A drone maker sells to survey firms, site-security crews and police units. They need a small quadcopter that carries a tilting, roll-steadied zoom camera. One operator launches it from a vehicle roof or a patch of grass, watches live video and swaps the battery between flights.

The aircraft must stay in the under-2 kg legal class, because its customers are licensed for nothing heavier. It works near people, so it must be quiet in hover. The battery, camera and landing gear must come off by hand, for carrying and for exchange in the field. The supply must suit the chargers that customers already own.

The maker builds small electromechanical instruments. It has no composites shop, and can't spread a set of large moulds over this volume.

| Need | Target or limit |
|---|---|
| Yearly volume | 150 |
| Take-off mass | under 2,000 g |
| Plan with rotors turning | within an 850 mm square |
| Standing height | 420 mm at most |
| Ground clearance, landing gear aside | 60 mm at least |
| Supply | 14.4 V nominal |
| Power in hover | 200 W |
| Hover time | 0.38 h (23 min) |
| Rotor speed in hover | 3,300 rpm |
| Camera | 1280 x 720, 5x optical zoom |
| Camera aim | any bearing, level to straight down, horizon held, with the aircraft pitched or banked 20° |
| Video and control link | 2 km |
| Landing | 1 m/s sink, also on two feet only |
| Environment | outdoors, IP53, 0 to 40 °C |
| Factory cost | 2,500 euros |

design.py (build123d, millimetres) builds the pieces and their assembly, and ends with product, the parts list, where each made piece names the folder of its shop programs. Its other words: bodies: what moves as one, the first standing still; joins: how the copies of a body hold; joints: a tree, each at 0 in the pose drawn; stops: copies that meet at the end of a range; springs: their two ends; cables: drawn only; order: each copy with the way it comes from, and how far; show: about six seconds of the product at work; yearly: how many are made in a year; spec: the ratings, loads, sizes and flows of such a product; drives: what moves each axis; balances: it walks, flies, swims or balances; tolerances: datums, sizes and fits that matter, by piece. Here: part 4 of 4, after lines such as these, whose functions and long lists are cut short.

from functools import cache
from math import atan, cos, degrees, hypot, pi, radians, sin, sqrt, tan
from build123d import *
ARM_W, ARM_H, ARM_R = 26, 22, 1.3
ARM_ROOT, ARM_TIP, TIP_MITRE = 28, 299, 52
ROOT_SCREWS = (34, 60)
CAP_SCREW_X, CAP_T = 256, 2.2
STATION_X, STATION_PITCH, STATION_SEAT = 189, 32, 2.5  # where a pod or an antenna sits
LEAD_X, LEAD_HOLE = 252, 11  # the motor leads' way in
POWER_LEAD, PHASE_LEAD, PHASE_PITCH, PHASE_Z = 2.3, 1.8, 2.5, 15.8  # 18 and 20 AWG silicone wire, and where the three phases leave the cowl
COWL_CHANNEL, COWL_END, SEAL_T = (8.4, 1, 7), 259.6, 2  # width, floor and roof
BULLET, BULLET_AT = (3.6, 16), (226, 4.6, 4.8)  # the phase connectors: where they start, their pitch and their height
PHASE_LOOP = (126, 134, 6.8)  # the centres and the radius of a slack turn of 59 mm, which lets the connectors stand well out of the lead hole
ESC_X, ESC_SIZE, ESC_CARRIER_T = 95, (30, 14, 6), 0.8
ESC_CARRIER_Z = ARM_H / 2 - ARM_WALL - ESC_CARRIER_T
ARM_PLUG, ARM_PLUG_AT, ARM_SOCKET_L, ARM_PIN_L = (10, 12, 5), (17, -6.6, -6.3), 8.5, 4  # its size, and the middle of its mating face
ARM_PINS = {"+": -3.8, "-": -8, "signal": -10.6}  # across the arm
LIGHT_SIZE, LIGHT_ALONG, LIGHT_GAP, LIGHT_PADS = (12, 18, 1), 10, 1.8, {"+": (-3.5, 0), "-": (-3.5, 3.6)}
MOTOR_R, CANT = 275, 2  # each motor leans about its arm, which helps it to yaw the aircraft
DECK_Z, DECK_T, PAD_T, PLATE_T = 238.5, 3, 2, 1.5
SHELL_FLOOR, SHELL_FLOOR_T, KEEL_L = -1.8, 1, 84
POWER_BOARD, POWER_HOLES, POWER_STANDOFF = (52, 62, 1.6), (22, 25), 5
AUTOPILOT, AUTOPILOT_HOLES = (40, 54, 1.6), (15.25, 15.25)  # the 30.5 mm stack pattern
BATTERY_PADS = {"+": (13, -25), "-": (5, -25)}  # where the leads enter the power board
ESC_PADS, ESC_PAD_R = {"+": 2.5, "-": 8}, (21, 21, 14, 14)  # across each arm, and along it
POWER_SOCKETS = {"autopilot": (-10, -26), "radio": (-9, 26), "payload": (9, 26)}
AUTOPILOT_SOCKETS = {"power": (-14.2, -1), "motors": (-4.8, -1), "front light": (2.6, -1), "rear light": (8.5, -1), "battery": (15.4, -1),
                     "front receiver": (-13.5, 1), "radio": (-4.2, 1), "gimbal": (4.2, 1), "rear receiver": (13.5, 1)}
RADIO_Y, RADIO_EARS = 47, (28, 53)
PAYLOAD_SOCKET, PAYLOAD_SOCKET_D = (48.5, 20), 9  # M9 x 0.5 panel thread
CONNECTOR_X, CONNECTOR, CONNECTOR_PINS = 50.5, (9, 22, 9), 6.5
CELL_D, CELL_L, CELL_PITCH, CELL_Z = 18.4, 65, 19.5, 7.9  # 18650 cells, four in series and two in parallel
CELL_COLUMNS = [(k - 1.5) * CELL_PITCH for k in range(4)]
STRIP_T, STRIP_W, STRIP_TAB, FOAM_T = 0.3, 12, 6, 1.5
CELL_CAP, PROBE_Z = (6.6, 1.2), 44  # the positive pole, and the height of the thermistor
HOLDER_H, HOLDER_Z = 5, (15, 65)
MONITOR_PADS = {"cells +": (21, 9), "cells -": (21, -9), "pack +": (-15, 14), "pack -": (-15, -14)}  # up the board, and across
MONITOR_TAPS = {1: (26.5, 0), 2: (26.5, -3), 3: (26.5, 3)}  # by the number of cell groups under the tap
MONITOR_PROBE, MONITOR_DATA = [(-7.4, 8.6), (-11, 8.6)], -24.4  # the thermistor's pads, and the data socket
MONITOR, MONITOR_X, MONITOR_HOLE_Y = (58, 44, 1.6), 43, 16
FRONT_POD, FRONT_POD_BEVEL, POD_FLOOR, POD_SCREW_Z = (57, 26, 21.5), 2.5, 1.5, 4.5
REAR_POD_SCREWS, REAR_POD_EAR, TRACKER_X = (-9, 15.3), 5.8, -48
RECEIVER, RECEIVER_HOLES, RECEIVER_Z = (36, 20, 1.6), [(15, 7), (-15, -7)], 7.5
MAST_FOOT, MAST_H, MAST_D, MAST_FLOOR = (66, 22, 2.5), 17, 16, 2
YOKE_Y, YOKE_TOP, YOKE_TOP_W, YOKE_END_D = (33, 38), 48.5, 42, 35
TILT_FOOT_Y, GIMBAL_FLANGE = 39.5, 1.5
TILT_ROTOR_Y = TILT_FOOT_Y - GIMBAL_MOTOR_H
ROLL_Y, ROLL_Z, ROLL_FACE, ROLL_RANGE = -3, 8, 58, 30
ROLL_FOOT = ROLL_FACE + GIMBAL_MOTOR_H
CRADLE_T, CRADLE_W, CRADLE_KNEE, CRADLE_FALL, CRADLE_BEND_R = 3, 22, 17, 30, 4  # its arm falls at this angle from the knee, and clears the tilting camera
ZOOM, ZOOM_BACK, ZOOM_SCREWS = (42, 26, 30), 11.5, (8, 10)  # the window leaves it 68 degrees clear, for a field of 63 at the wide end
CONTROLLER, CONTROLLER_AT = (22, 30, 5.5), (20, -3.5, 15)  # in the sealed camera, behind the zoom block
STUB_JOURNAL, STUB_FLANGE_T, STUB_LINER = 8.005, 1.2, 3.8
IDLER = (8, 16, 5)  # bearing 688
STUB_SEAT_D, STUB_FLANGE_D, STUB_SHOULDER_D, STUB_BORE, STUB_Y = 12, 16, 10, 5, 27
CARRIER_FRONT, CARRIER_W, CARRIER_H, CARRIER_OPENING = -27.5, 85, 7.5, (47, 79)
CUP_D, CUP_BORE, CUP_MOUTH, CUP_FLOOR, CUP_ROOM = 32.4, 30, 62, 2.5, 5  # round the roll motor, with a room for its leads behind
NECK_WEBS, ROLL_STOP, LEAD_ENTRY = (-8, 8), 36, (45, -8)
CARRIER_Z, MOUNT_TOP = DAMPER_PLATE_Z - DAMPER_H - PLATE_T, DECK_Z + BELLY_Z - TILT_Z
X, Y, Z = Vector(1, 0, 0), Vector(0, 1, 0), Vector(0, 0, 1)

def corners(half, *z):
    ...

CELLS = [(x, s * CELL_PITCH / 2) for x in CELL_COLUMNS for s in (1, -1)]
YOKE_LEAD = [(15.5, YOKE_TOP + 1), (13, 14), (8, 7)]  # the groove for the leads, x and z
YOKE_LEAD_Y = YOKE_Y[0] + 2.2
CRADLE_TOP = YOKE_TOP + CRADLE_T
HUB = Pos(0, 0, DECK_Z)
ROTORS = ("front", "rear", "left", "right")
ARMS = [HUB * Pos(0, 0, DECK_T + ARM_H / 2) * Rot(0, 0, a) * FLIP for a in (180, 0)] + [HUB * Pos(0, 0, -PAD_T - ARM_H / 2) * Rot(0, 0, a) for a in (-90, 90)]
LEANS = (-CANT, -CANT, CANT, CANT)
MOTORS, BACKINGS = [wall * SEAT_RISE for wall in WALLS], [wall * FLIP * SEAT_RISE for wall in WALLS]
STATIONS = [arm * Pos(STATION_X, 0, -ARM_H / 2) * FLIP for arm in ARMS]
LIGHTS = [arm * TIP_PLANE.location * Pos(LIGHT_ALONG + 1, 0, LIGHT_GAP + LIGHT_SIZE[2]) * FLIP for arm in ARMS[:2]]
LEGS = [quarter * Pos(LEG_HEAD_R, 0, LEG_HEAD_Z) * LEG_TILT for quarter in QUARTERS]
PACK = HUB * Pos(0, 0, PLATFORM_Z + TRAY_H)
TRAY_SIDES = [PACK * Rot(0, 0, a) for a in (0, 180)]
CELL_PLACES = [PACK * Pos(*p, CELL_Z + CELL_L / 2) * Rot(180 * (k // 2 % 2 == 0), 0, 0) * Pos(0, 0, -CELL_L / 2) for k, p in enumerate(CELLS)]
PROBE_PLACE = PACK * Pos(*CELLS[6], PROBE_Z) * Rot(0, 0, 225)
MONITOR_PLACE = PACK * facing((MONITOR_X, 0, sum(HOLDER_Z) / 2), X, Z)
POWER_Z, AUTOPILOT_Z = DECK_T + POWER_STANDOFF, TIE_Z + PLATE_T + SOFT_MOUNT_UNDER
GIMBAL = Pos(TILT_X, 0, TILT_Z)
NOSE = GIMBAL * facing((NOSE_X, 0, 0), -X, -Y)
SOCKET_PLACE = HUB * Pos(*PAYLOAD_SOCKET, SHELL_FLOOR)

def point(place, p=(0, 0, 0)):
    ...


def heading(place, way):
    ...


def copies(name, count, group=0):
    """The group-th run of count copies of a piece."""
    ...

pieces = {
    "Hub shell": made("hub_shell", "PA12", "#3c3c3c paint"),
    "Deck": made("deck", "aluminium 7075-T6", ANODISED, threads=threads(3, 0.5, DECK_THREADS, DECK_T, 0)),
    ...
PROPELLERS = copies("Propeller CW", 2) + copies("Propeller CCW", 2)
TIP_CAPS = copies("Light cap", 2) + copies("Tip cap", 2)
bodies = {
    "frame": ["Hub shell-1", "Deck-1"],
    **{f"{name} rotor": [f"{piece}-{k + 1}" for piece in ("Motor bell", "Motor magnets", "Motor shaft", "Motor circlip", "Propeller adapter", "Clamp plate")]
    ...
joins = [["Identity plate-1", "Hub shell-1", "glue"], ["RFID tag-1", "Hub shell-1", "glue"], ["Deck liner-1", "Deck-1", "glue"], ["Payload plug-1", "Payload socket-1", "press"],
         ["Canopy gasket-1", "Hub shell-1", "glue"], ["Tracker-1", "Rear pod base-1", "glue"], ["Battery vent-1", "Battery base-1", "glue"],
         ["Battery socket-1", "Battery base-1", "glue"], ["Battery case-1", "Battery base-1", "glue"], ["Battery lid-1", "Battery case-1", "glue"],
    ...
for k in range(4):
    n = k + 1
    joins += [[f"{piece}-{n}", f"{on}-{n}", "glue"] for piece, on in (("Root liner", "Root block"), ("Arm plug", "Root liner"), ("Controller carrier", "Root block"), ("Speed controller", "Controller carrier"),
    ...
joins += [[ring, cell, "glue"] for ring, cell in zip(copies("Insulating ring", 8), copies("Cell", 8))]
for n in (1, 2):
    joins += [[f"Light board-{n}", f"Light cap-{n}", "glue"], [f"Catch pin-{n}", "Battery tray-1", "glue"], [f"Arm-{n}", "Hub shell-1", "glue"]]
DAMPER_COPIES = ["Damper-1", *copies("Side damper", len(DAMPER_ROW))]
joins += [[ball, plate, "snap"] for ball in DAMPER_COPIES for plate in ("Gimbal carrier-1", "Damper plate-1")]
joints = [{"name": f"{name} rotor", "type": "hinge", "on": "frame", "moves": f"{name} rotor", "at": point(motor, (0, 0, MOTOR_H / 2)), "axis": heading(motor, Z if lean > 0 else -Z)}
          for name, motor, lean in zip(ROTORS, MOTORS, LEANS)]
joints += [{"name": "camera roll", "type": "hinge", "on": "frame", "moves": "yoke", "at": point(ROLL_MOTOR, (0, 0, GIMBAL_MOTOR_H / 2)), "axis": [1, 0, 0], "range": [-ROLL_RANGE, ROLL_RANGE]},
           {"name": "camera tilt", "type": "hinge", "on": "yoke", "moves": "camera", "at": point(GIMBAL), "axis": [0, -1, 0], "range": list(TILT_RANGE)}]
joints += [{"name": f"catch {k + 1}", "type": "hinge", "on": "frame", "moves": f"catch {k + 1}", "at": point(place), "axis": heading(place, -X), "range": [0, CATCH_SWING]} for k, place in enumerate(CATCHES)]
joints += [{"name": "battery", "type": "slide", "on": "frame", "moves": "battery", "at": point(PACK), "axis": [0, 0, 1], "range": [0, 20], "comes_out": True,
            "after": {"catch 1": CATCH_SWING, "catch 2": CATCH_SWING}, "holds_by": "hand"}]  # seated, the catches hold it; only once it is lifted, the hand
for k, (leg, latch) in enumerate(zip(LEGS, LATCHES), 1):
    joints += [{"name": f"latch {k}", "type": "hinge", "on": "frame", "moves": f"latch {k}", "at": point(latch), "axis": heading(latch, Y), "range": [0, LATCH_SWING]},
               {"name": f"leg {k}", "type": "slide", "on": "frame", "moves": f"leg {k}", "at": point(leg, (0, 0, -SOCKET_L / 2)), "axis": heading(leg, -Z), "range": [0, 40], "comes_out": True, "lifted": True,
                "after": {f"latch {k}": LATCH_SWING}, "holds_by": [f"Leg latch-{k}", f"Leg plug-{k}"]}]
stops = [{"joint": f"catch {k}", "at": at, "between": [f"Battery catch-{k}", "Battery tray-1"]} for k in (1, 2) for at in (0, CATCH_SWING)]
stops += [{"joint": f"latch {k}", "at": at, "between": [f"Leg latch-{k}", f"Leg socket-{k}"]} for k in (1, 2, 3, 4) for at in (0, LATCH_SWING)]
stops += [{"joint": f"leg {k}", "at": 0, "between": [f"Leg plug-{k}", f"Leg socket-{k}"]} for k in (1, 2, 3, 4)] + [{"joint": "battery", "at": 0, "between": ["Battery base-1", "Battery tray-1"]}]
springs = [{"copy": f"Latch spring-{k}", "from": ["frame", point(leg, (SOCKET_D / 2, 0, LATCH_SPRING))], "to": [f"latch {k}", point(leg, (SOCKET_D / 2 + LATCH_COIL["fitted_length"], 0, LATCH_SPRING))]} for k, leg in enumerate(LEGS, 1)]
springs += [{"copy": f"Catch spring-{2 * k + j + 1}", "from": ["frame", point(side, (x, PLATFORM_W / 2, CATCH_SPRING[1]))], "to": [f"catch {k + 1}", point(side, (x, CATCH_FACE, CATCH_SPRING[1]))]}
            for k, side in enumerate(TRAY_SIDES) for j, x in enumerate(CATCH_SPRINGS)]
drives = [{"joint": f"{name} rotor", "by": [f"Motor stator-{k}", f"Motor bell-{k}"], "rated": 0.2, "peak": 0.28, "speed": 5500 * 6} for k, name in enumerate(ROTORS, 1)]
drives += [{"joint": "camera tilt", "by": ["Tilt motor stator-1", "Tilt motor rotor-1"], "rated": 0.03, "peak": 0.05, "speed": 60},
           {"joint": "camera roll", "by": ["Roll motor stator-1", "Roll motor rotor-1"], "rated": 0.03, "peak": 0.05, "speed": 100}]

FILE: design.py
# Supply rails
#   VBAT 14.4 V (12 to 16.8), 14 A in hover, 54 A briefly: eight cells, 4S2P, 86 Wh, through the monitor board (80 A fuse, cut-off switches with their own controller,
#        thermistor on a cell, balancing), the battery connector and two 12 AWG leads to the power board (shunt, surge diode, bulk capacitors).
#        The switches open at 78 A after 1.3 s and at 156 A at once, above the 65 A that the motors' ratings allow. The cells lose 6.7 W in hover, and end a flight 17 C above the air.
#        Off the aircraft the pack is charged through the same connector, from a 16.8 V 3 A constant-current, constant-voltage supply, which wakes it
#   VBAT to each rotor's 20 A speed controller by an 18 AWG pair and the arm's connector, and on by three 20 AWG phase leads (11 A briefly) with bullet connectors
#   VBAT through a 1 A fuse of its own and a two-way socket to the radio (0.3 A)
#   +12V 2 A: step-down converter on the power board, behind a 2 A fuse, by a four-way socket to the payload alone (0.5 A). It rides out a short there by its own current limit
#   +5V 2 A: step-down converter on the power board, to the autopilot, and from there through a 0.85 A current limiter each to the front receiver,
#        to the rear receiver with the tracker, and to the lights
#   +3V3 0.3 A: regulator on the autopilot
# Signals
#   speed controllers: autopilot J2, one lead each through the arm's connector; current and voltage: J1; lights: J3 and J4; battery health: J5, serial, isolated in the pack
#   receivers, each compass on a bus of its own: J6 and J9; radio: J7; two coaxial leads from the radio to the antennas
#   gimbal: J8 to the payload socket; its controller, in the camera, drives both motors, and reads their encoders and the inertial sensor; video goes on to the radio
# No stop button: the ground station disarms, the speed controllers stop without a signal, and lifting the battery off isolates everything.
WIRE = {"+": "red rubber", "-": "black rubber", "signal": "white rubber", "loom": "grey rubber"}


def run(body, place, *points):
    """Points of a cable in a place's own axes: (x, y, z), or with a direction after it."""
    return [(body, Vector(point(place, p[:3])), Vector(heading(place, p[3])) if len(p) > 3 else None) for p in points]


def cable(d, kind, *runs):
    points = [p for r in runs for p in r]
    through = []
    for k, (body, at, way) in enumerate(points):
        if way is None:
            way = sum(((b[1] - a[1]).normalized() for a, b in zip(points[max(k - 1, 0):k + 1], points[max(k - 1, 0) + 1:k + 2])), Vector())
        through.append([body, [round(v, 2) for v in at], [round(v, 3) for v in way.normalized()]])
    return {"d": d, "finish": WIRE[kind], "through": through}


def hub(*points):
    return run("frame", HUB, *points)


def from_autopilot(name, shift=0):
    """Out of a socket at the board's end, and down round the edge of the tie plate."""
    x, end = AUTOPILOT_SOCKETS[name]
    top = AUTOPILOT_Z + AUTOPILOT[2]
    return hub((x + shift, end * (AUTOPILOT[1] / 2 - 1), top + 0.8, end * Y), (x + shift, end * (AUTOPILOT[1] / 2 + 7), top - 6, -Z))


def to_power_board(name):
    return hub((*POWER_SOCKETS[name], POWER_Z + POWER_BOARD[2] + 0.5, -Z))


def along_wall(arm, side, shift=0):
    """Into an arm's root, and past its speed controller."""
    return run("frame", arm, (ARM_ROOT, side * 9.8, 1 + shift, X), (ROOT_SCREWS[1] - 8, side * 10.9, 7.6 + shift, X), (ESC_OUT + 5, side * 10.9, 7.6 + shift, X))


def to_station(arm, side, shift=0):
    return along_wall(arm, side, shift) + run("frame", arm, (PHASE_LOOP[1] + 8, side * (9.5 + shift), 3, X), (STATION_X - 26, side * (5 + shift), 0, X - 0.3 * side * Y), (STATION_X - 9, side * shift, 0.5, X), (STATION_X, side * shift, -8, -Z))


POWER_TOP, ESC_Z = POWER_Z + POWER_BOARD[2], ESC_CARRIER_Z - ESC_SIZE[2] / 2
ESC_IN, ESC_OUT = ESC_X - ESC_SIZE[0] / 2, ESC_X + ESC_SIZE[0] / 2
PLUG_BACK, SOCKET_BACK, PIN_Z = ARM_PLUG_AT[0] + ARM_PLUG[0], ARM_PLUG_AT[0] - ARM_SOCKET_L, ARM_PLUG_AT[2]
cables = []
for k, arm in enumerate(ARMS):
    upper, r = k < 2, ESC_PAD_R[k]
    for pole, y in ESC_PADS.items():  # each arm is fed from the far side of the power board, which leaves its socket the slack to come off
        pin = ARM_PINS[pole]
        way = [(-r, -y, DECK_T + ARM_H / 2 - POWER_TOP, -Z), (8 - r, pin - 0.6, -7.4, X), (2, pin, -7.4, X)] if upper else [(-r, -y, POWER_Z + PAD_T + ARM_H / 2, -Z), (-r, -y, 8, -Z)]
        cables.append(cable(POWER_LEAD, pole, run("frame", arm, *way, (SOCKET_BACK, pin, PIN_Z, X))))
    way = (hub((-6.9, -25, 19.5, Y), (-1.5, -14.5, 20.5)), hub((-2.7, -25, 20, Y), (-1, -12, 23.6, Y), (0, 4, 23.6, Y)),
           hub((-5.5, -37, 12, -Z), (-5.5, -31, 5.3, Y), (-5.5, -20, 5.2, Y), (-9, -10, -3), (-11.5, -2.5, -14, -Z)), hub((-4.1, -38, 12, -Z), (-3.5, -32, 6, Y), (-2, -12, 5.5, Y), (8, -2, 0), (11.5, 2.5, -14, -Z)))[k]
    cables.append(cable(1.2, "signal", from_autopilot("motors", (-2.1, 2.1, -0.7, 0.7)[k]), way, run("frame", arm, (SOCKET_BACK, ARM_PINS["signal"], PIN_Z, X))))
    for (kind, pin), lane, inlet in zip(ARM_PINS.items(), (-5.4, -8, -10.4), (-0.5, -3.3, -6)):
        cables.append(cable(1.2 if kind == "signal" else POWER_LEAD, kind,
                            run("frame", arm, (PLUG_BACK, pin, PIN_Z, X), (ROOT_SCREWS[0], lane, PIN_Z, X), (ROOT_SCREWS[1] + 2, lane, 2, X + 0.4 * Z), (ESC_IN, inlet, ESC_Z, X))))
    for phase in (-1, 0, 1):
        y, (x, pitch, z), (near, far, bend) = phase * PHASE_PITCH, BULLET_AT, PHASE_LOOP
        lane, low = phase * (PHASE_LEAD + 0.2), ESC_Z - 2 * bend
        loop = [(ESC_OUT, lane - 3.2, ESC_Z, X), (far, lane - 3.2, ESC_Z, X), (far + bend, lane - 2, ESC_Z - bend, -Z), (far, lane - 0.4, low, -X), (near, lane + 0.4, low, -X),
                (near - bend, lane + 2, ESC_Z - bend, Z), (near, lane + 3.2, ESC_Z, X), (far + 2 * bend, lane + 3.2, ESC_Z, X)]
        cables.append(cable(PHASE_LEAD, "-", run("frame", arm, *loop, (x, phase * pitch, z, X))))
        cables.append(cable(PHASE_LEAD, "-", run("frame", arm, (x + BULLET[1], phase * pitch, z, X), (LEAD_X - 1, y, ARM_H / 2 - 0.7, X + 3 * Z), (COWL_END - SEAL_T + 0.6, y, PHASE_Z, X), (MOTOR_R - 8.7, y, PHASE_Z, X))))
    if upper:
        side = (1, -1)[k]
        for kind, shift in (("loom", -0.7), ("signal", 0.7)):  # the supply pair, and the data
            cables.append(cable(1.3, kind, from_autopilot(f"{ROTORS[k]} receiver", shift), hub((-side * 15.5 + shift, 24, 15 - shift), (-side * 20.5, 14, 13.3 - shift)),
                                to_station(arm, side, shift), run("frame", STATIONS[k], (0, -side * shift, 1, Z), (5, -side * shift, RECEIVER_Z - 1.5, X + 0.3 * Z))))
        for pole, shift in (("+", -0.6), ("-", 0.6)):
            way = (hub((0.5 + shift, -26, 16.5 - shift), (-9, -17, 14.5 - shift), (-20, -11.5, 13.8 - shift)), hub((9 + shift, -27, 13.5 - shift), (11, -18, 13 - shift), (20, -12.5, 13 - shift)))[k]
            cables.append(cable(1, pole, from_autopilot(f"{ROTORS[k]} light", shift), way, along_wall(arm, -side, shift),
                                run("frame", arm, (LEAD_X - 10, -side * 10, 1 + shift, X), (CAP_SCREW_X + 9, -side * 3 + 2 * shift, 1.5, X)), run("frame", LIGHTS[k], (*LIGHT_PADS[pole], 0, Z))))
    else:
        side = (-1, 1)[k - 2]
        way = (hub((-15, 25, 5.5, -Y), (-10, 19, 5.3), (4, 6, 3), (11, -14, -9)), hub((15, 25, 5.5, -Y), (8, 14, 4), (-3, 7, -3), (-11, 17, -12)))[k - 2]
        cables.append(cable(1.4, "-", hub((side * 15, RADIO_Y - 14, 6.2, -Y)), way, to_station(arm, 1), run("frame", STATIONS[k], (0, 0, MAST_H - MAST_FLOOR - 8, Z))))
cables += [
    cable(3.5, "+", run("frame", PACK, (CONNECTOR_X, -CONNECTOR_PINS, -CONNECTOR[2], -Z)), hub((42.5, -8, 33.5), (36, -20, 27), (25, -25.5, 22), (*BATTERY_PADS["+"], POWER_TOP, -Z))),
    cable(3.5, "-", run("frame", PACK, (CONNECTOR_X, CONNECTOR_PINS, -CONNECTOR[2], -Z)), hub((42, 4, 34.5), (33, -9, 33.5), (28, -23, 29), (17, -29, 23.5), (*BATTERY_PADS["-"], POWER_TOP, -Z))),
    cable(1.5, "signal", from_autopilot("battery")[:1], hub((21, -33, 33), (32, -25, 35), (39, -7, 38.2), (46, -1, 38.5)), run("frame", PACK, (CONNECTOR_X + 1.5, 0, -CONNECTOR[2], Z))),
    cable(2, "loom", from_autopilot("power"), to_power_board("autopilot")),
    cable(1.6, "loom", from_autopilot("radio"), hub((-4, RADIO_Y - 6, 14.2, -Z))),
    cable(1.8, "loom", hub((-9, RADIO_Y - 8, 14.2, Z), (-9, 32.5, 20.5, -Y)), to_power_board("radio")),
    cable(1.8, "loom", hub((PAYLOAD_SOCKET[0], PAYLOAD_SOCKET[1] + 1.5, SHELL_FLOOR + 9, Z), (38, 24, 18, -X), (18, 26, 20, -X)), to_power_board("payload")),
    cable(1.4, "signal", from_autopilot("gimbal"), hub((13, 36.5, 18.5, X), (40, 25, 22), (PAYLOAD_SOCKET[0] + 1.5, PAYLOAD_SOCKET[1] - 1, SHELL_FLOOR + 9, -Z))),
    cable(1.4, "-", hub((23, RADIO_Y - 9, 11, X), (38, 26, 14), (PAYLOAD_SOCKET[0] - 1.5, PAYLOAD_SOCKET[1] - 1, SHELL_FLOOR + 9, -Z))),
    cable(1.4, "loom", run("frame", STATIONS[1], (-11, -4, RECEIVER_Z - 1.2, -X), (TRACKER_X + 20, -3, POD_FLOOR + 4.5, -X))),
    # the payload's lead hangs in a slack loop across the dampers, and is bonded into the carrier's neck, where its jacket ends
    cable(2.6, "-", run("frame", SOCKET_PLACE, (0, 0, -14, -Z), (8, -3, -22, X - 0.6 * Y), (13, -13, -19, -Y)), run("frame", GIMBAL, (*LEAD_ENTRY, CARRIER_Z + CARRIER_H + 4, -Z), (*LEAD_ENTRY, CARRIER_Z + 4, -Z))),
]
DOWN_CRADLE = Vector(cos(radians(CRADLE_FALL)), 0, -sin(radians(CRADLE_FALL)))
ROOM_X, CONTROLLER_Z = ROLL_FOOT + CUP_FLOOR + 2, CONTROLLER_AT[2] + CONTROLLER[2]
# Four looms go to the controller in the camera: supply with data, and video, from the payload's lead; and the roll motor's phases, and its encoder
for k, (d, e) in enumerate(corners((0.62, 0.62))):
    y, lane = ROLL_Y + d, ROLL_Y + 2 * d + e
    under = lambda x: (x, lane, CRADLE_TOP - (x - CRADLE_KNEE) * tan(radians(CRADLE_FALL)) - (CRADLE_T + 0.8) / cos(radians(CRADLE_FALL)), -DOWN_CRADLE)
    start = ([(LEAD_ENTRY[0], LEAD_ENTRY[1] + d, CARRIER_Z + 4, -Z), (56, y - 2, 46), (74, y, ROLL_Z + 25), (ROOM_X + 0.6, y, ROLL_Z + 14, -Z), (ROOM_X + 0.9, y, ROLL_Z + 4.5, -Z)] if e < 0 else
             [(ROLL_FOOT, y, ROLL_Z + 7.8, X), (ROOM_X - 0.7, y, ROLL_Z + 4.2, -Z)])
    # through the roll motor's hollow shaft, where they twist by the roll; bonded under the cradle and down the idler arm; through the hollow trunnion, where they twist by the tilt
    cables.append(cable(1.2, "-", run("frame", GIMBAL, *start, (ROLL_FOOT, y, ROLL_Z + e, -X)),
                        run("yoke", GIMBAL, (ROLL_FACE - CRADLE_T, y, ROLL_Z + e, -X), (ROLL_FACE - CRADLE_T - 4.4 + e, y, ROLL_Z + 5, Z), (ROLL_FACE - CRADLE_T - 2, lane, ROLL_Z + 13), under(48), under(24),
                            (15.8 + d, ROLL_Y + 10, YOKE_TOP - 1.4 - 0.3 * e, Y), (15.5 + d, 22, YOKE_TOP + 2.4 + e, Y), (15.5 + d, YOKE_LEAD_Y - 5, YOKE_TOP + 2.6 + e, Y),
                            (YOKE_LEAD[0][0] - 0.2 + d, YOKE_LEAD_Y - 0.3 + e, YOKE_TOP - 2, -Z), (YOKE_LEAD[1][0] + 0.3 + d, YOKE_LEAD_Y - 0.3 + e, 19, -Z), (10 + d, YOKE_LEAD_Y + 1 + e, 8.8 - 0.5 * d),
                            (7.6 + 0.6 * d, 40.2 + e, 6.4 - 0.8 * d), (3 + 0.6 * d, 41.4 + e, 2.4 - 0.8 * d, -X - 0.8 * Z), (0.6 * d - 0.8 * e, 36, -0.8 * d - 0.6 * e, -Y)),
                        run("camera", GIMBAL, (0.6 * d - 0.8 * e, STUB_Y - 2, -0.8 * d - 0.6 * e, -Y), (4 + 1.3 * k, 18, 7, Z + 0.5 * X), (12.5 + 1.3 * k, CONTROLLER_AT[1] + CONTROLLER[1] / 2, CONTROLLER_Z - 2.5, -Y))))
for d in (-0.5, 0.5):
    edge = CONTROLLER_AT[0] - CONTROLLER[0] / 2
    cables += [
        # the tilt motor's phases, and its encoder: through its own hollow shaft
        cable(0.9, "-", run("camera", GIMBAL, (edge, -15.5 + d, CONTROLLER_Z - 2, -X), (d, -15.3, 10, -Z), (d, -15, 3.5, -Z), (d, -TILT_ROTOR_Y, 0, -Y)),
            run("yoke", GIMBAL, (d, -TILT_FOOT_Y, 0, -Y), (d, -TILT_FOOT_Y - 3, -3.5, -Z), (d, -TILT_FOOT_Y, -7, Y))),
        # the inertial sensor's supply and data, and the zoom block's supply and video
        cable(0.8, "signal", run("camera", GIMBAL, (ZOOM_BACK - 5.5, 2 * d, ZOOM[2] / 2 + 1.5, X), (edge, 2 * d, CONTROLLER_Z - 3.5, X))),
        cable(0.9, "loom", run("camera", GIMBAL, (edge, -9 + d, CONTROLLER_Z - 1.5, -X), (edge - 4, -9 + d, ZOOM[2] / 2, -Z))),
    ]
for pole, side in (("+", -1), ("-", 1)):
    u, v = MONITOR_PADS[f"pack {pole}"]
    cables.append(cable(3, pole, run("battery", PACK, (CONNECTOR_X, side * CONNECTOR_PINS, CONNECTOR[2], Z), (CONNECTOR_X + 1.5, side * 9, 18, Z + 0.5 * side * Y)), run("battery", MONITOR_PLACE, (u, v, MONITOR[2], -Z))))
STRIP_EDGE = CELL_PITCH / 2 + STRIP_W / 2
TAB, TOP_TAP = STRIP_EDGE + STRIP_TAB - 1.5, CELL_Z + CELL_L + 0.2
for pole, side, x in (("+", -1, CELL_COLUMNS[0]), ("-", 1, CELL_COLUMNS[3])):  # each pole keeps to its own side of the pack, and the unfused plus lead lies in a glass-fibre sleeve
    u, v = MONITOR_PADS[f"cells {pole}"]
    way = [(x, side * TAB, CELL_Z + 1.5, X)] + ([(x + 9, side * 21.2, CELL_Z + 2, X), (26, side * 21.2, CELL_Z + 2, X)] if pole == "+" else [])
    way += [(43, side * 24.1, 18), (53, side * 20.5, 24), (55.5, side * 11, 34), (55, side * 9.5, 50, Z)]
    cables.append(cable(3.6 if pole == "+" else 3, pole, run("battery", PACK, *way), run("battery", MONITOR_PLACE, (u, v, MONITOR[2], -Z))))
# Balance taps, counted from the minus pole at the rear: the rear upper strip (3.6 V), the lower strip (7.2 V), the front upper strip (10.8 V)
TAP_WAYS = {1: [(CELL_PITCH + STRIP_EDGE, 0, TOP_TAP, X), (43, 0, TOP_TAP - 0.7, X)],
            2: [(0, STRIP_EDGE, CELL_Z - 0.1, Y), (0, 21, 14, Z), (0, 22, 58, Z), (10, 22, 70.5, X), (38, 21, TOP_TAP - 1, X), (47, 8, 71.5)],
            3: [(-CELL_PITCH, -STRIP_EDGE, TOP_TAP, -Y), (-12, -22, TOP_TAP - 2, X), (38, -21, TOP_TAP - 1, X), (47, -8, 71.5)]}
cables += [cable(0.8, "signal", run("battery", PACK, *way), run("battery", MONITOR_PLACE, (*MONITOR_TAPS[k], MONITOR[2], -Z))) for k, way in TAP_WAYS.items()]
for (u, v), shift in zip(MONITOR_PROBE, (0, -1.2)):  # the thermistor's leads, between the rear cells to the back of the board
    cables.append(cable(0.8, "signal", run("battery", PROBE_PLACE, (CELL_D / 2 + 1.2, shift + 0.6, -4, -Z)), run("battery", PACK, *[(x, 0, PROBE_Z - 10 + 2 * shift, X) for x in (CELLS[6][0] - 1, CELLS[6][0] + 6)]),
                        run("battery", MONITOR_PLACE, (u, v - 2.5, -2.5, Y), (u, v, 0, Z))))
cables.append(cable(1.5, "signal", run("battery", PACK, (CONNECTOR_X + 2.5, 0, CONNECTOR[2], Z), (MONITOR_X + MONITOR[2] + 3, 0, sum(HOLDER_Z) / 2 + MONITOR_DATA, -X))))


def put(names, place=HUB, way=Z, travel=20, **more):
    return {"put": [names] if isinstance(names, str) else names, "from": heading(place, way), "travel": travel, **more}


def group(name, first, *steps):
    return {"group": name, "steps": [{"put": [first] if isinstance(first, str) else first}, *steps]}


def arm_steps(k):
    n, arm, motor, station = k + 1, ARMS[k], MOTORS[k], STATIONS[k]
    unit_parts = [f"Motor {part}-{n}" for part in ("base", "stator", "bell", "magnets", "shaft", "circlip")] + copies("Motor bearing", 2, k)
    drive = group(f"{ROTORS[k]} drive", f"Root block-{n}", put(f"Controller carrier-{n}", arm, Z, 5), put(f"Speed controller-{n}", arm, -Z, 15), put(f"Root liner-{n}", arm, -X, 6), put(f"Arm plug-{n}", arm, -Z, 6))
    start, pitch, height = BULLET_AT
    pivot = start + BULLET[1] - 3
    bullets = [{"put": [name], "turn": {"at": point(arm, (pivot, 0, height)), "axis": heading(arm, -Y), "angle": 90},
                "path": [heading(arm, (LEAD_X - pivot) * X), *([heading(arm, -phase * pitch * Y)] if phase else []), heading(arm, 25 * Z)]} for phase, name in zip((-1, 0, 1), copies("Phase connector", 3, k))]
    steps = [put(copies("Rivet nut", 2, k) + [f"Grommet-{n}"], station, Z, 10), drive, put(f"@{ROTORS[k]} drive", arm, -X, 90), put(f"Root shim-{n}", arm, -X, 40),
             put(f"Motor seat-{n + 4}", arm, X, 50), put(f"Motor seat-{n}", arm, Z, 10), *bullets, put(f"Lead cowl-{n}", arm, Z, 10), put(unit_parts, motor, Z, 15),
             put(copies("Motor screw, thread lock", 4, k), motor, -Z, 32), {"put": [f"Lead seal-{n}"], "in_place": "poured"},
             put(f"Propeller adapter-{n}", motor, Z, 8), put(copies("Adapter screw, thread lock", 2, k), motor, Z, 16)]
    if k < 2:
        steps += [group(f"{ROTORS[k]} light", TIP_CAPS[k], put(f"Light board-{n}", LIGHTS[k], -Z, 10)), put(f"@{ROTORS[k]} light", arm, X, 60),
                  put(("Front pod base-1", "Rear pod base-1")[k], station, Z, 6), put(copies("Station screw, nylon patch", 2, k), station, Z, 16),
                  put(f"Satellite receiver-{n}", station, Z, 8), put(copies("Receiver screw", 2, k), station, Z, 12)]
        steps += ([put("Front pod-1", station, Z, 20), put("Front pod screw-1", station, X, 10), put("Front pod screw-2", station, -X, 10)],
                  [put("Tracker-1", station, Z, 10), put("Rear pod-1", station, Z, 22), put(copies("Rear pod screw", 2), station, -Z, 30)])[k]
    else:
        m = k - 1
        steps += [put(TIP_CAPS[k], arm, X, 60), group(f"{ROTORS[k]} mast", f"Antenna mount-{m}", put(f"Antenna jack-{m}", station, -Z, 30), put(f"Antenna nut-{m}", station, Z, 10)),
                  put(f"@{ROTORS[k]} mast", station, Z, 6), put(copies("Station screw, nylon patch", 2, k), station, Z, 25)]
    return group(f"{ROTORS[k]} arm", f"Arm-{n}", *steps, put(f"Cap screw-{n}", station, Z, 10))


def socket_steps(k):
    n = k + 1
    return group(f"socket {n}", f"Leg socket-{n}", put(copies("Socket insert", 3, k), HUB, Z, 8))


def leg_steps(k):
    """In use the latch stays on its socket, and the leg clicks in past it"""
    n, leg = k + 1, LEGS[k]
    return [group(f"leg {n}", f"Leg tube-{n}", put(f"Leg plug-{n}", leg, Z, 25), put(f"Foot-{n}", leg, -Z, 15)), put(f"@leg {n}", leg, -Z, 40),
            put(f"Latch spring-{n}", leg, X, 12), put(f"Leg latch-{n}", leg, X, 12), put(f"Latch pin-{n}", leg, Y, 16)]


def catch_steps(k):
    side = TRAY_SIDES[k]
    return [put(copies("Catch spring", 2, k), side, Y, 16), {"put": [f"Battery catch-{k + 1}"], "path": [heading(side, 1.55 * Y), [0, 0, -20]]}, put(f"Catch pin-{k + 1}", side, X, 110)]


order = [
    {"put": ["Hub shell-1"]}, put(["Identity plate-1", "Payload socket-1"], HUB, -Z, 15), put(["Payload socket nut-1", "RFID tag-1"], travel=35),
    group("deck", "Deck-1", put("Deck liner-1", travel=6)), put("@deck", travel=35),
    put(copies("Standoff", 4), travel=30), put("Power board-1", travel=25), put(copies("Board screw, thread lock", 4, 0), travel=25),
    *[arm_steps(k) for k in range(4)],
    put("@front arm", HUB, -X, 70), put("@rear arm", HUB, X, 70), put(copies("Deck screw, thread lock", 4), HUB, -Z, 14),
    put(copies("Arm pad", 2), HUB, -Z, 30), put("@left arm", HUB, -Y, 60), put("@right arm", HUB, Y, 60), put(copies("Pad screw, thread lock", 4), travel=40),
    *[{"put": [f"Arm socket-{k}"], "path": [heading(arm, -(ARM_PIN_L + 0.1) * X), heading(arm, -15 * Z)]} for k, arm in enumerate(ARMS, 1)],
    group("belly", "Belly plate-1", put(copies("Clinch nut", 4), travel=4)), put("@belly", HUB, -Z, 10), put(copies("Belly screw, thread lock", 4), HUB, -Z, 12),
    *[step for k in range(4) for step in (socket_steps(k), put(f"@socket {k + 1}", HUB, -Z, 10))], put(copies("Socket screw, thread lock", 12), travel=40),
    put("Radio-1", travel=30), put(copies("Radio screw, thread lock", 2), travel=30),
    group("tie", "Tie plate-1", put(copies("Tie clinch nut", 4), HUB, -Z, 4), put(copies("Post", 4), travel=5), put(copies("Post screw, thread lock", 4), HUB, -Z, 10),
          put("Plug holder-1", travel=5), put(copies("Holder screw", 2), HUB, -Z, 10)),
    put("@tie", travel=10), put(copies("Tie screw, thread lock", 4), travel=25),
    group("autopilot", "Autopilot board-1", put(copies("Soft mount", 4), HUB, -Z, 8)), put("@autopilot"), put(copies("Board screw, thread lock", 4, 1), travel=15),
    put("Battery plug-1", travel=8), put("Canopy gasket-1", travel=30), group("canopy", "Canopy-1", put(copies("Canopy insert", 4), HUB, -Z, 8)), put("@canopy", travel=45), put(copies("Canopy screw, nylon patch", 4), HUB, -Z, 12),

    group("tray", "Battery tray-1", put("Plug gasket-1", travel=6), *catch_steps(0), *catch_steps(1)), put("@tray", travel=20), put(copies("Tray screw, nylon patch", 4), travel=26),
    put("Payload mount-1", HUB, -Z, 15), put(copies("Payload spring", 2), HUB, -Z, 10), put(copies("Mount screw, nylon patch", 4), HUB, -Z, 18),
    group("roll", ["Roll motor stator-1", "Roll motor rotor-1"], put("Roll cradle-1", HUB, -X, 10), put([*copies("Roll rotor screw, thread lock", 3), "Cradle bush-1"], HUB, -X, 15)),
    group("gimbal", "Camera shell-1", put(copies("Bezel insert", 4), NOSE, Z, 6), put(["Tilt motor stator-1", "Tilt motor rotor-1"], HUB, -Y, 10), put(copies("Tilt rotor screw, thread lock", 3), HUB, Y, 55),
          group("zoom", "Zoom camera block-1", put("Inertial sensor-1", travel=5)), put("@zoom", HUB, Y, 45), put(copies("Zoom screw, nylon patch", 4), HUB, X, 28),
          put("Gimbal controller-1", HUB, Y, 45), put("Balance weight-1", HUB, Y, 15),
          group("window", "Window ring-1", put(["Window mount-1", "Window-1"], NOSE, Z, 8)), put("@window", NOSE, Z, 6), put("Bezel-1", NOSE, Z, 8), put(copies("Bezel screw, nylon patch", 4), NOSE, Z, 10),
          # the bearing is pressed on while the stub's flange still stands on an anvil
          group("cover", "Camera cover-1", put("Idler stub-1", HUB, -Y, 22), put(["Idler outer ring-1", "Idler inner ring-1"], HUB, Y, 10), put("Trunnion bush-1", HUB, -Y, 22)),
          put("@cover", HUB, Y, 12), put(copies("Cover screw", 4), HUB, Y, 16),
          put("Yoke motor arm-1", HUB, -Y, 12), put(copies("Tilt stator screw, thread lock", 3), HUB, -Y, 10), put("Yoke idler arm-1", HUB, Y, 12),
          put("@roll", travel=50), put(copies("Yoke screw", 4)), put("Boss cap-1", HUB, -Y, 6), put("Boss cap-2", HUB, Y, 6),
          group("suspension", "Gimbal carrier-1", put(DAMPER_COPIES, travel=30), put("Damper plate-1", travel=10), put(copies("Anti-drop pin", 3), HUB, -Z, 16), put(copies("Pin screw, thread lock", 3), travel=10)),
          {"put": ["@suspension"], "path": [[ROLL_FOOT - CUP_MOUTH + 0.5, 0, 0.5], [0, 0, 70]]}, put(copies("Roll stator screw, thread lock", 3), HUB, X, 14), put("Roll cap-1", HUB, X, 6)),
    put("@gimbal", HUB, X, 130), {"put": ["Payload plug-1"], "path": [[0, 0, -8], [50, 0, 0]]},
    *[step for k in range(4) for step in leg_steps(k)], put(copies("Antenna", 2), HUB, -Z, 12),
    group("cells", "Cell holder-1", put(copies("Cell", 8), travel=15), {"put": ["Cell thermistor-1"], "path": [heading(PROBE_PLACE, 1.5 * X), [0, 0, 35]]}, put("Cell holder-2"),
          *[put(copies("Insulating ring", 2, k), CELL_PLACES[2 * k], Z, 5) for k in range(4)], put(["Bridge strip-1", *copies("End strip", 2)], HUB, -Z, 5), put(["Bridge strip-2", "Bridge strip-3"], travel=5),
          put("Battery monitor board-1", HUB, X, 10), put(copies("Monitor screw", 4), HUB, X, 10)),
    group("battery", "Battery base-1", put("Battery socket-1", HUB, -Z, 12), put(["Cell pad-1", "Battery vent-1"], travel=15), put("@cells", travel=15), put("Battery case-1", travel=70), put("Cell pad-2", travel=5), put("Battery lid-1", travel=10)),
    put("@battery"),
    *[step for k, motor in enumerate(MOTORS) for step in (put(PROPELLERS[k], motor, Z, 10), put(f"Clamp plate-{k + 1}", motor, Z, 6), put(copies("Clamp screw, nylon patch", 2, k), motor, Z, 18))],
]


def running(turns, **camera):
    """The side rotors turn counter-clockwise, seen from above, and the front and rear ones clockwise."""
    return {**{f"{name} rotor": 360 * turns * (1 if lean > 0 else -1) for name, lean in zip(ROTORS, LEANS)}, **{f"camera {axis}": angle for axis, angle in camera.items()}}


product = {
    "name": "Surveillance quadcopter drone with gimbal camera", "yearly": 150, "balances": True,
    "pieces": pieces, "bodies": bodies, "joins": joins, "joints": joints, "stops": stops, "springs": springs, "drives": drives, "cables": cables, "order": order,
    # The journal is 8 k6, for the bearing 688.
    "tolerances": {"Idler stub": {"general": "ISO 2768-mK", "datums": [[(STUB_SEAT_D + STUB_FLANGE_D) / 4, 0, 0], [STUB_SEAT_D / 2, 0, 2]],
                                  "features": [{"at": [STUB_JOURNAL / 2, 0, YOKE_Y[0] - STUB_Y + IDLER[2] / 2], "size": "js6", "ra": 0.8}]}},
    "show": [{"move": running(1), "seconds": 1, "steady": True}, {"move": running(4, tilt=105), "seconds": 1.8, "steady": True}, {"move": running(6, tilt=60, roll=ROLL_RANGE), "seconds": 1, "steady": True},
             {"move": running(8, tilt=15, roll=-ROLL_RANGE), "seconds": 1, "steady": True}, {"move": running(9, tilt=-20, roll=0), "seconds": 0.7, "steady": True},
             {"move": running(10, tilt=0), "seconds": 0.5, "steady": True}],
    "spec": {"grams": 1950, "volts": 14.4, "watts": 200, "run_hours": 0.38, "ip": 53, "use": "outdoor", "celsius": [0, 40], "rpm": 3300},
}
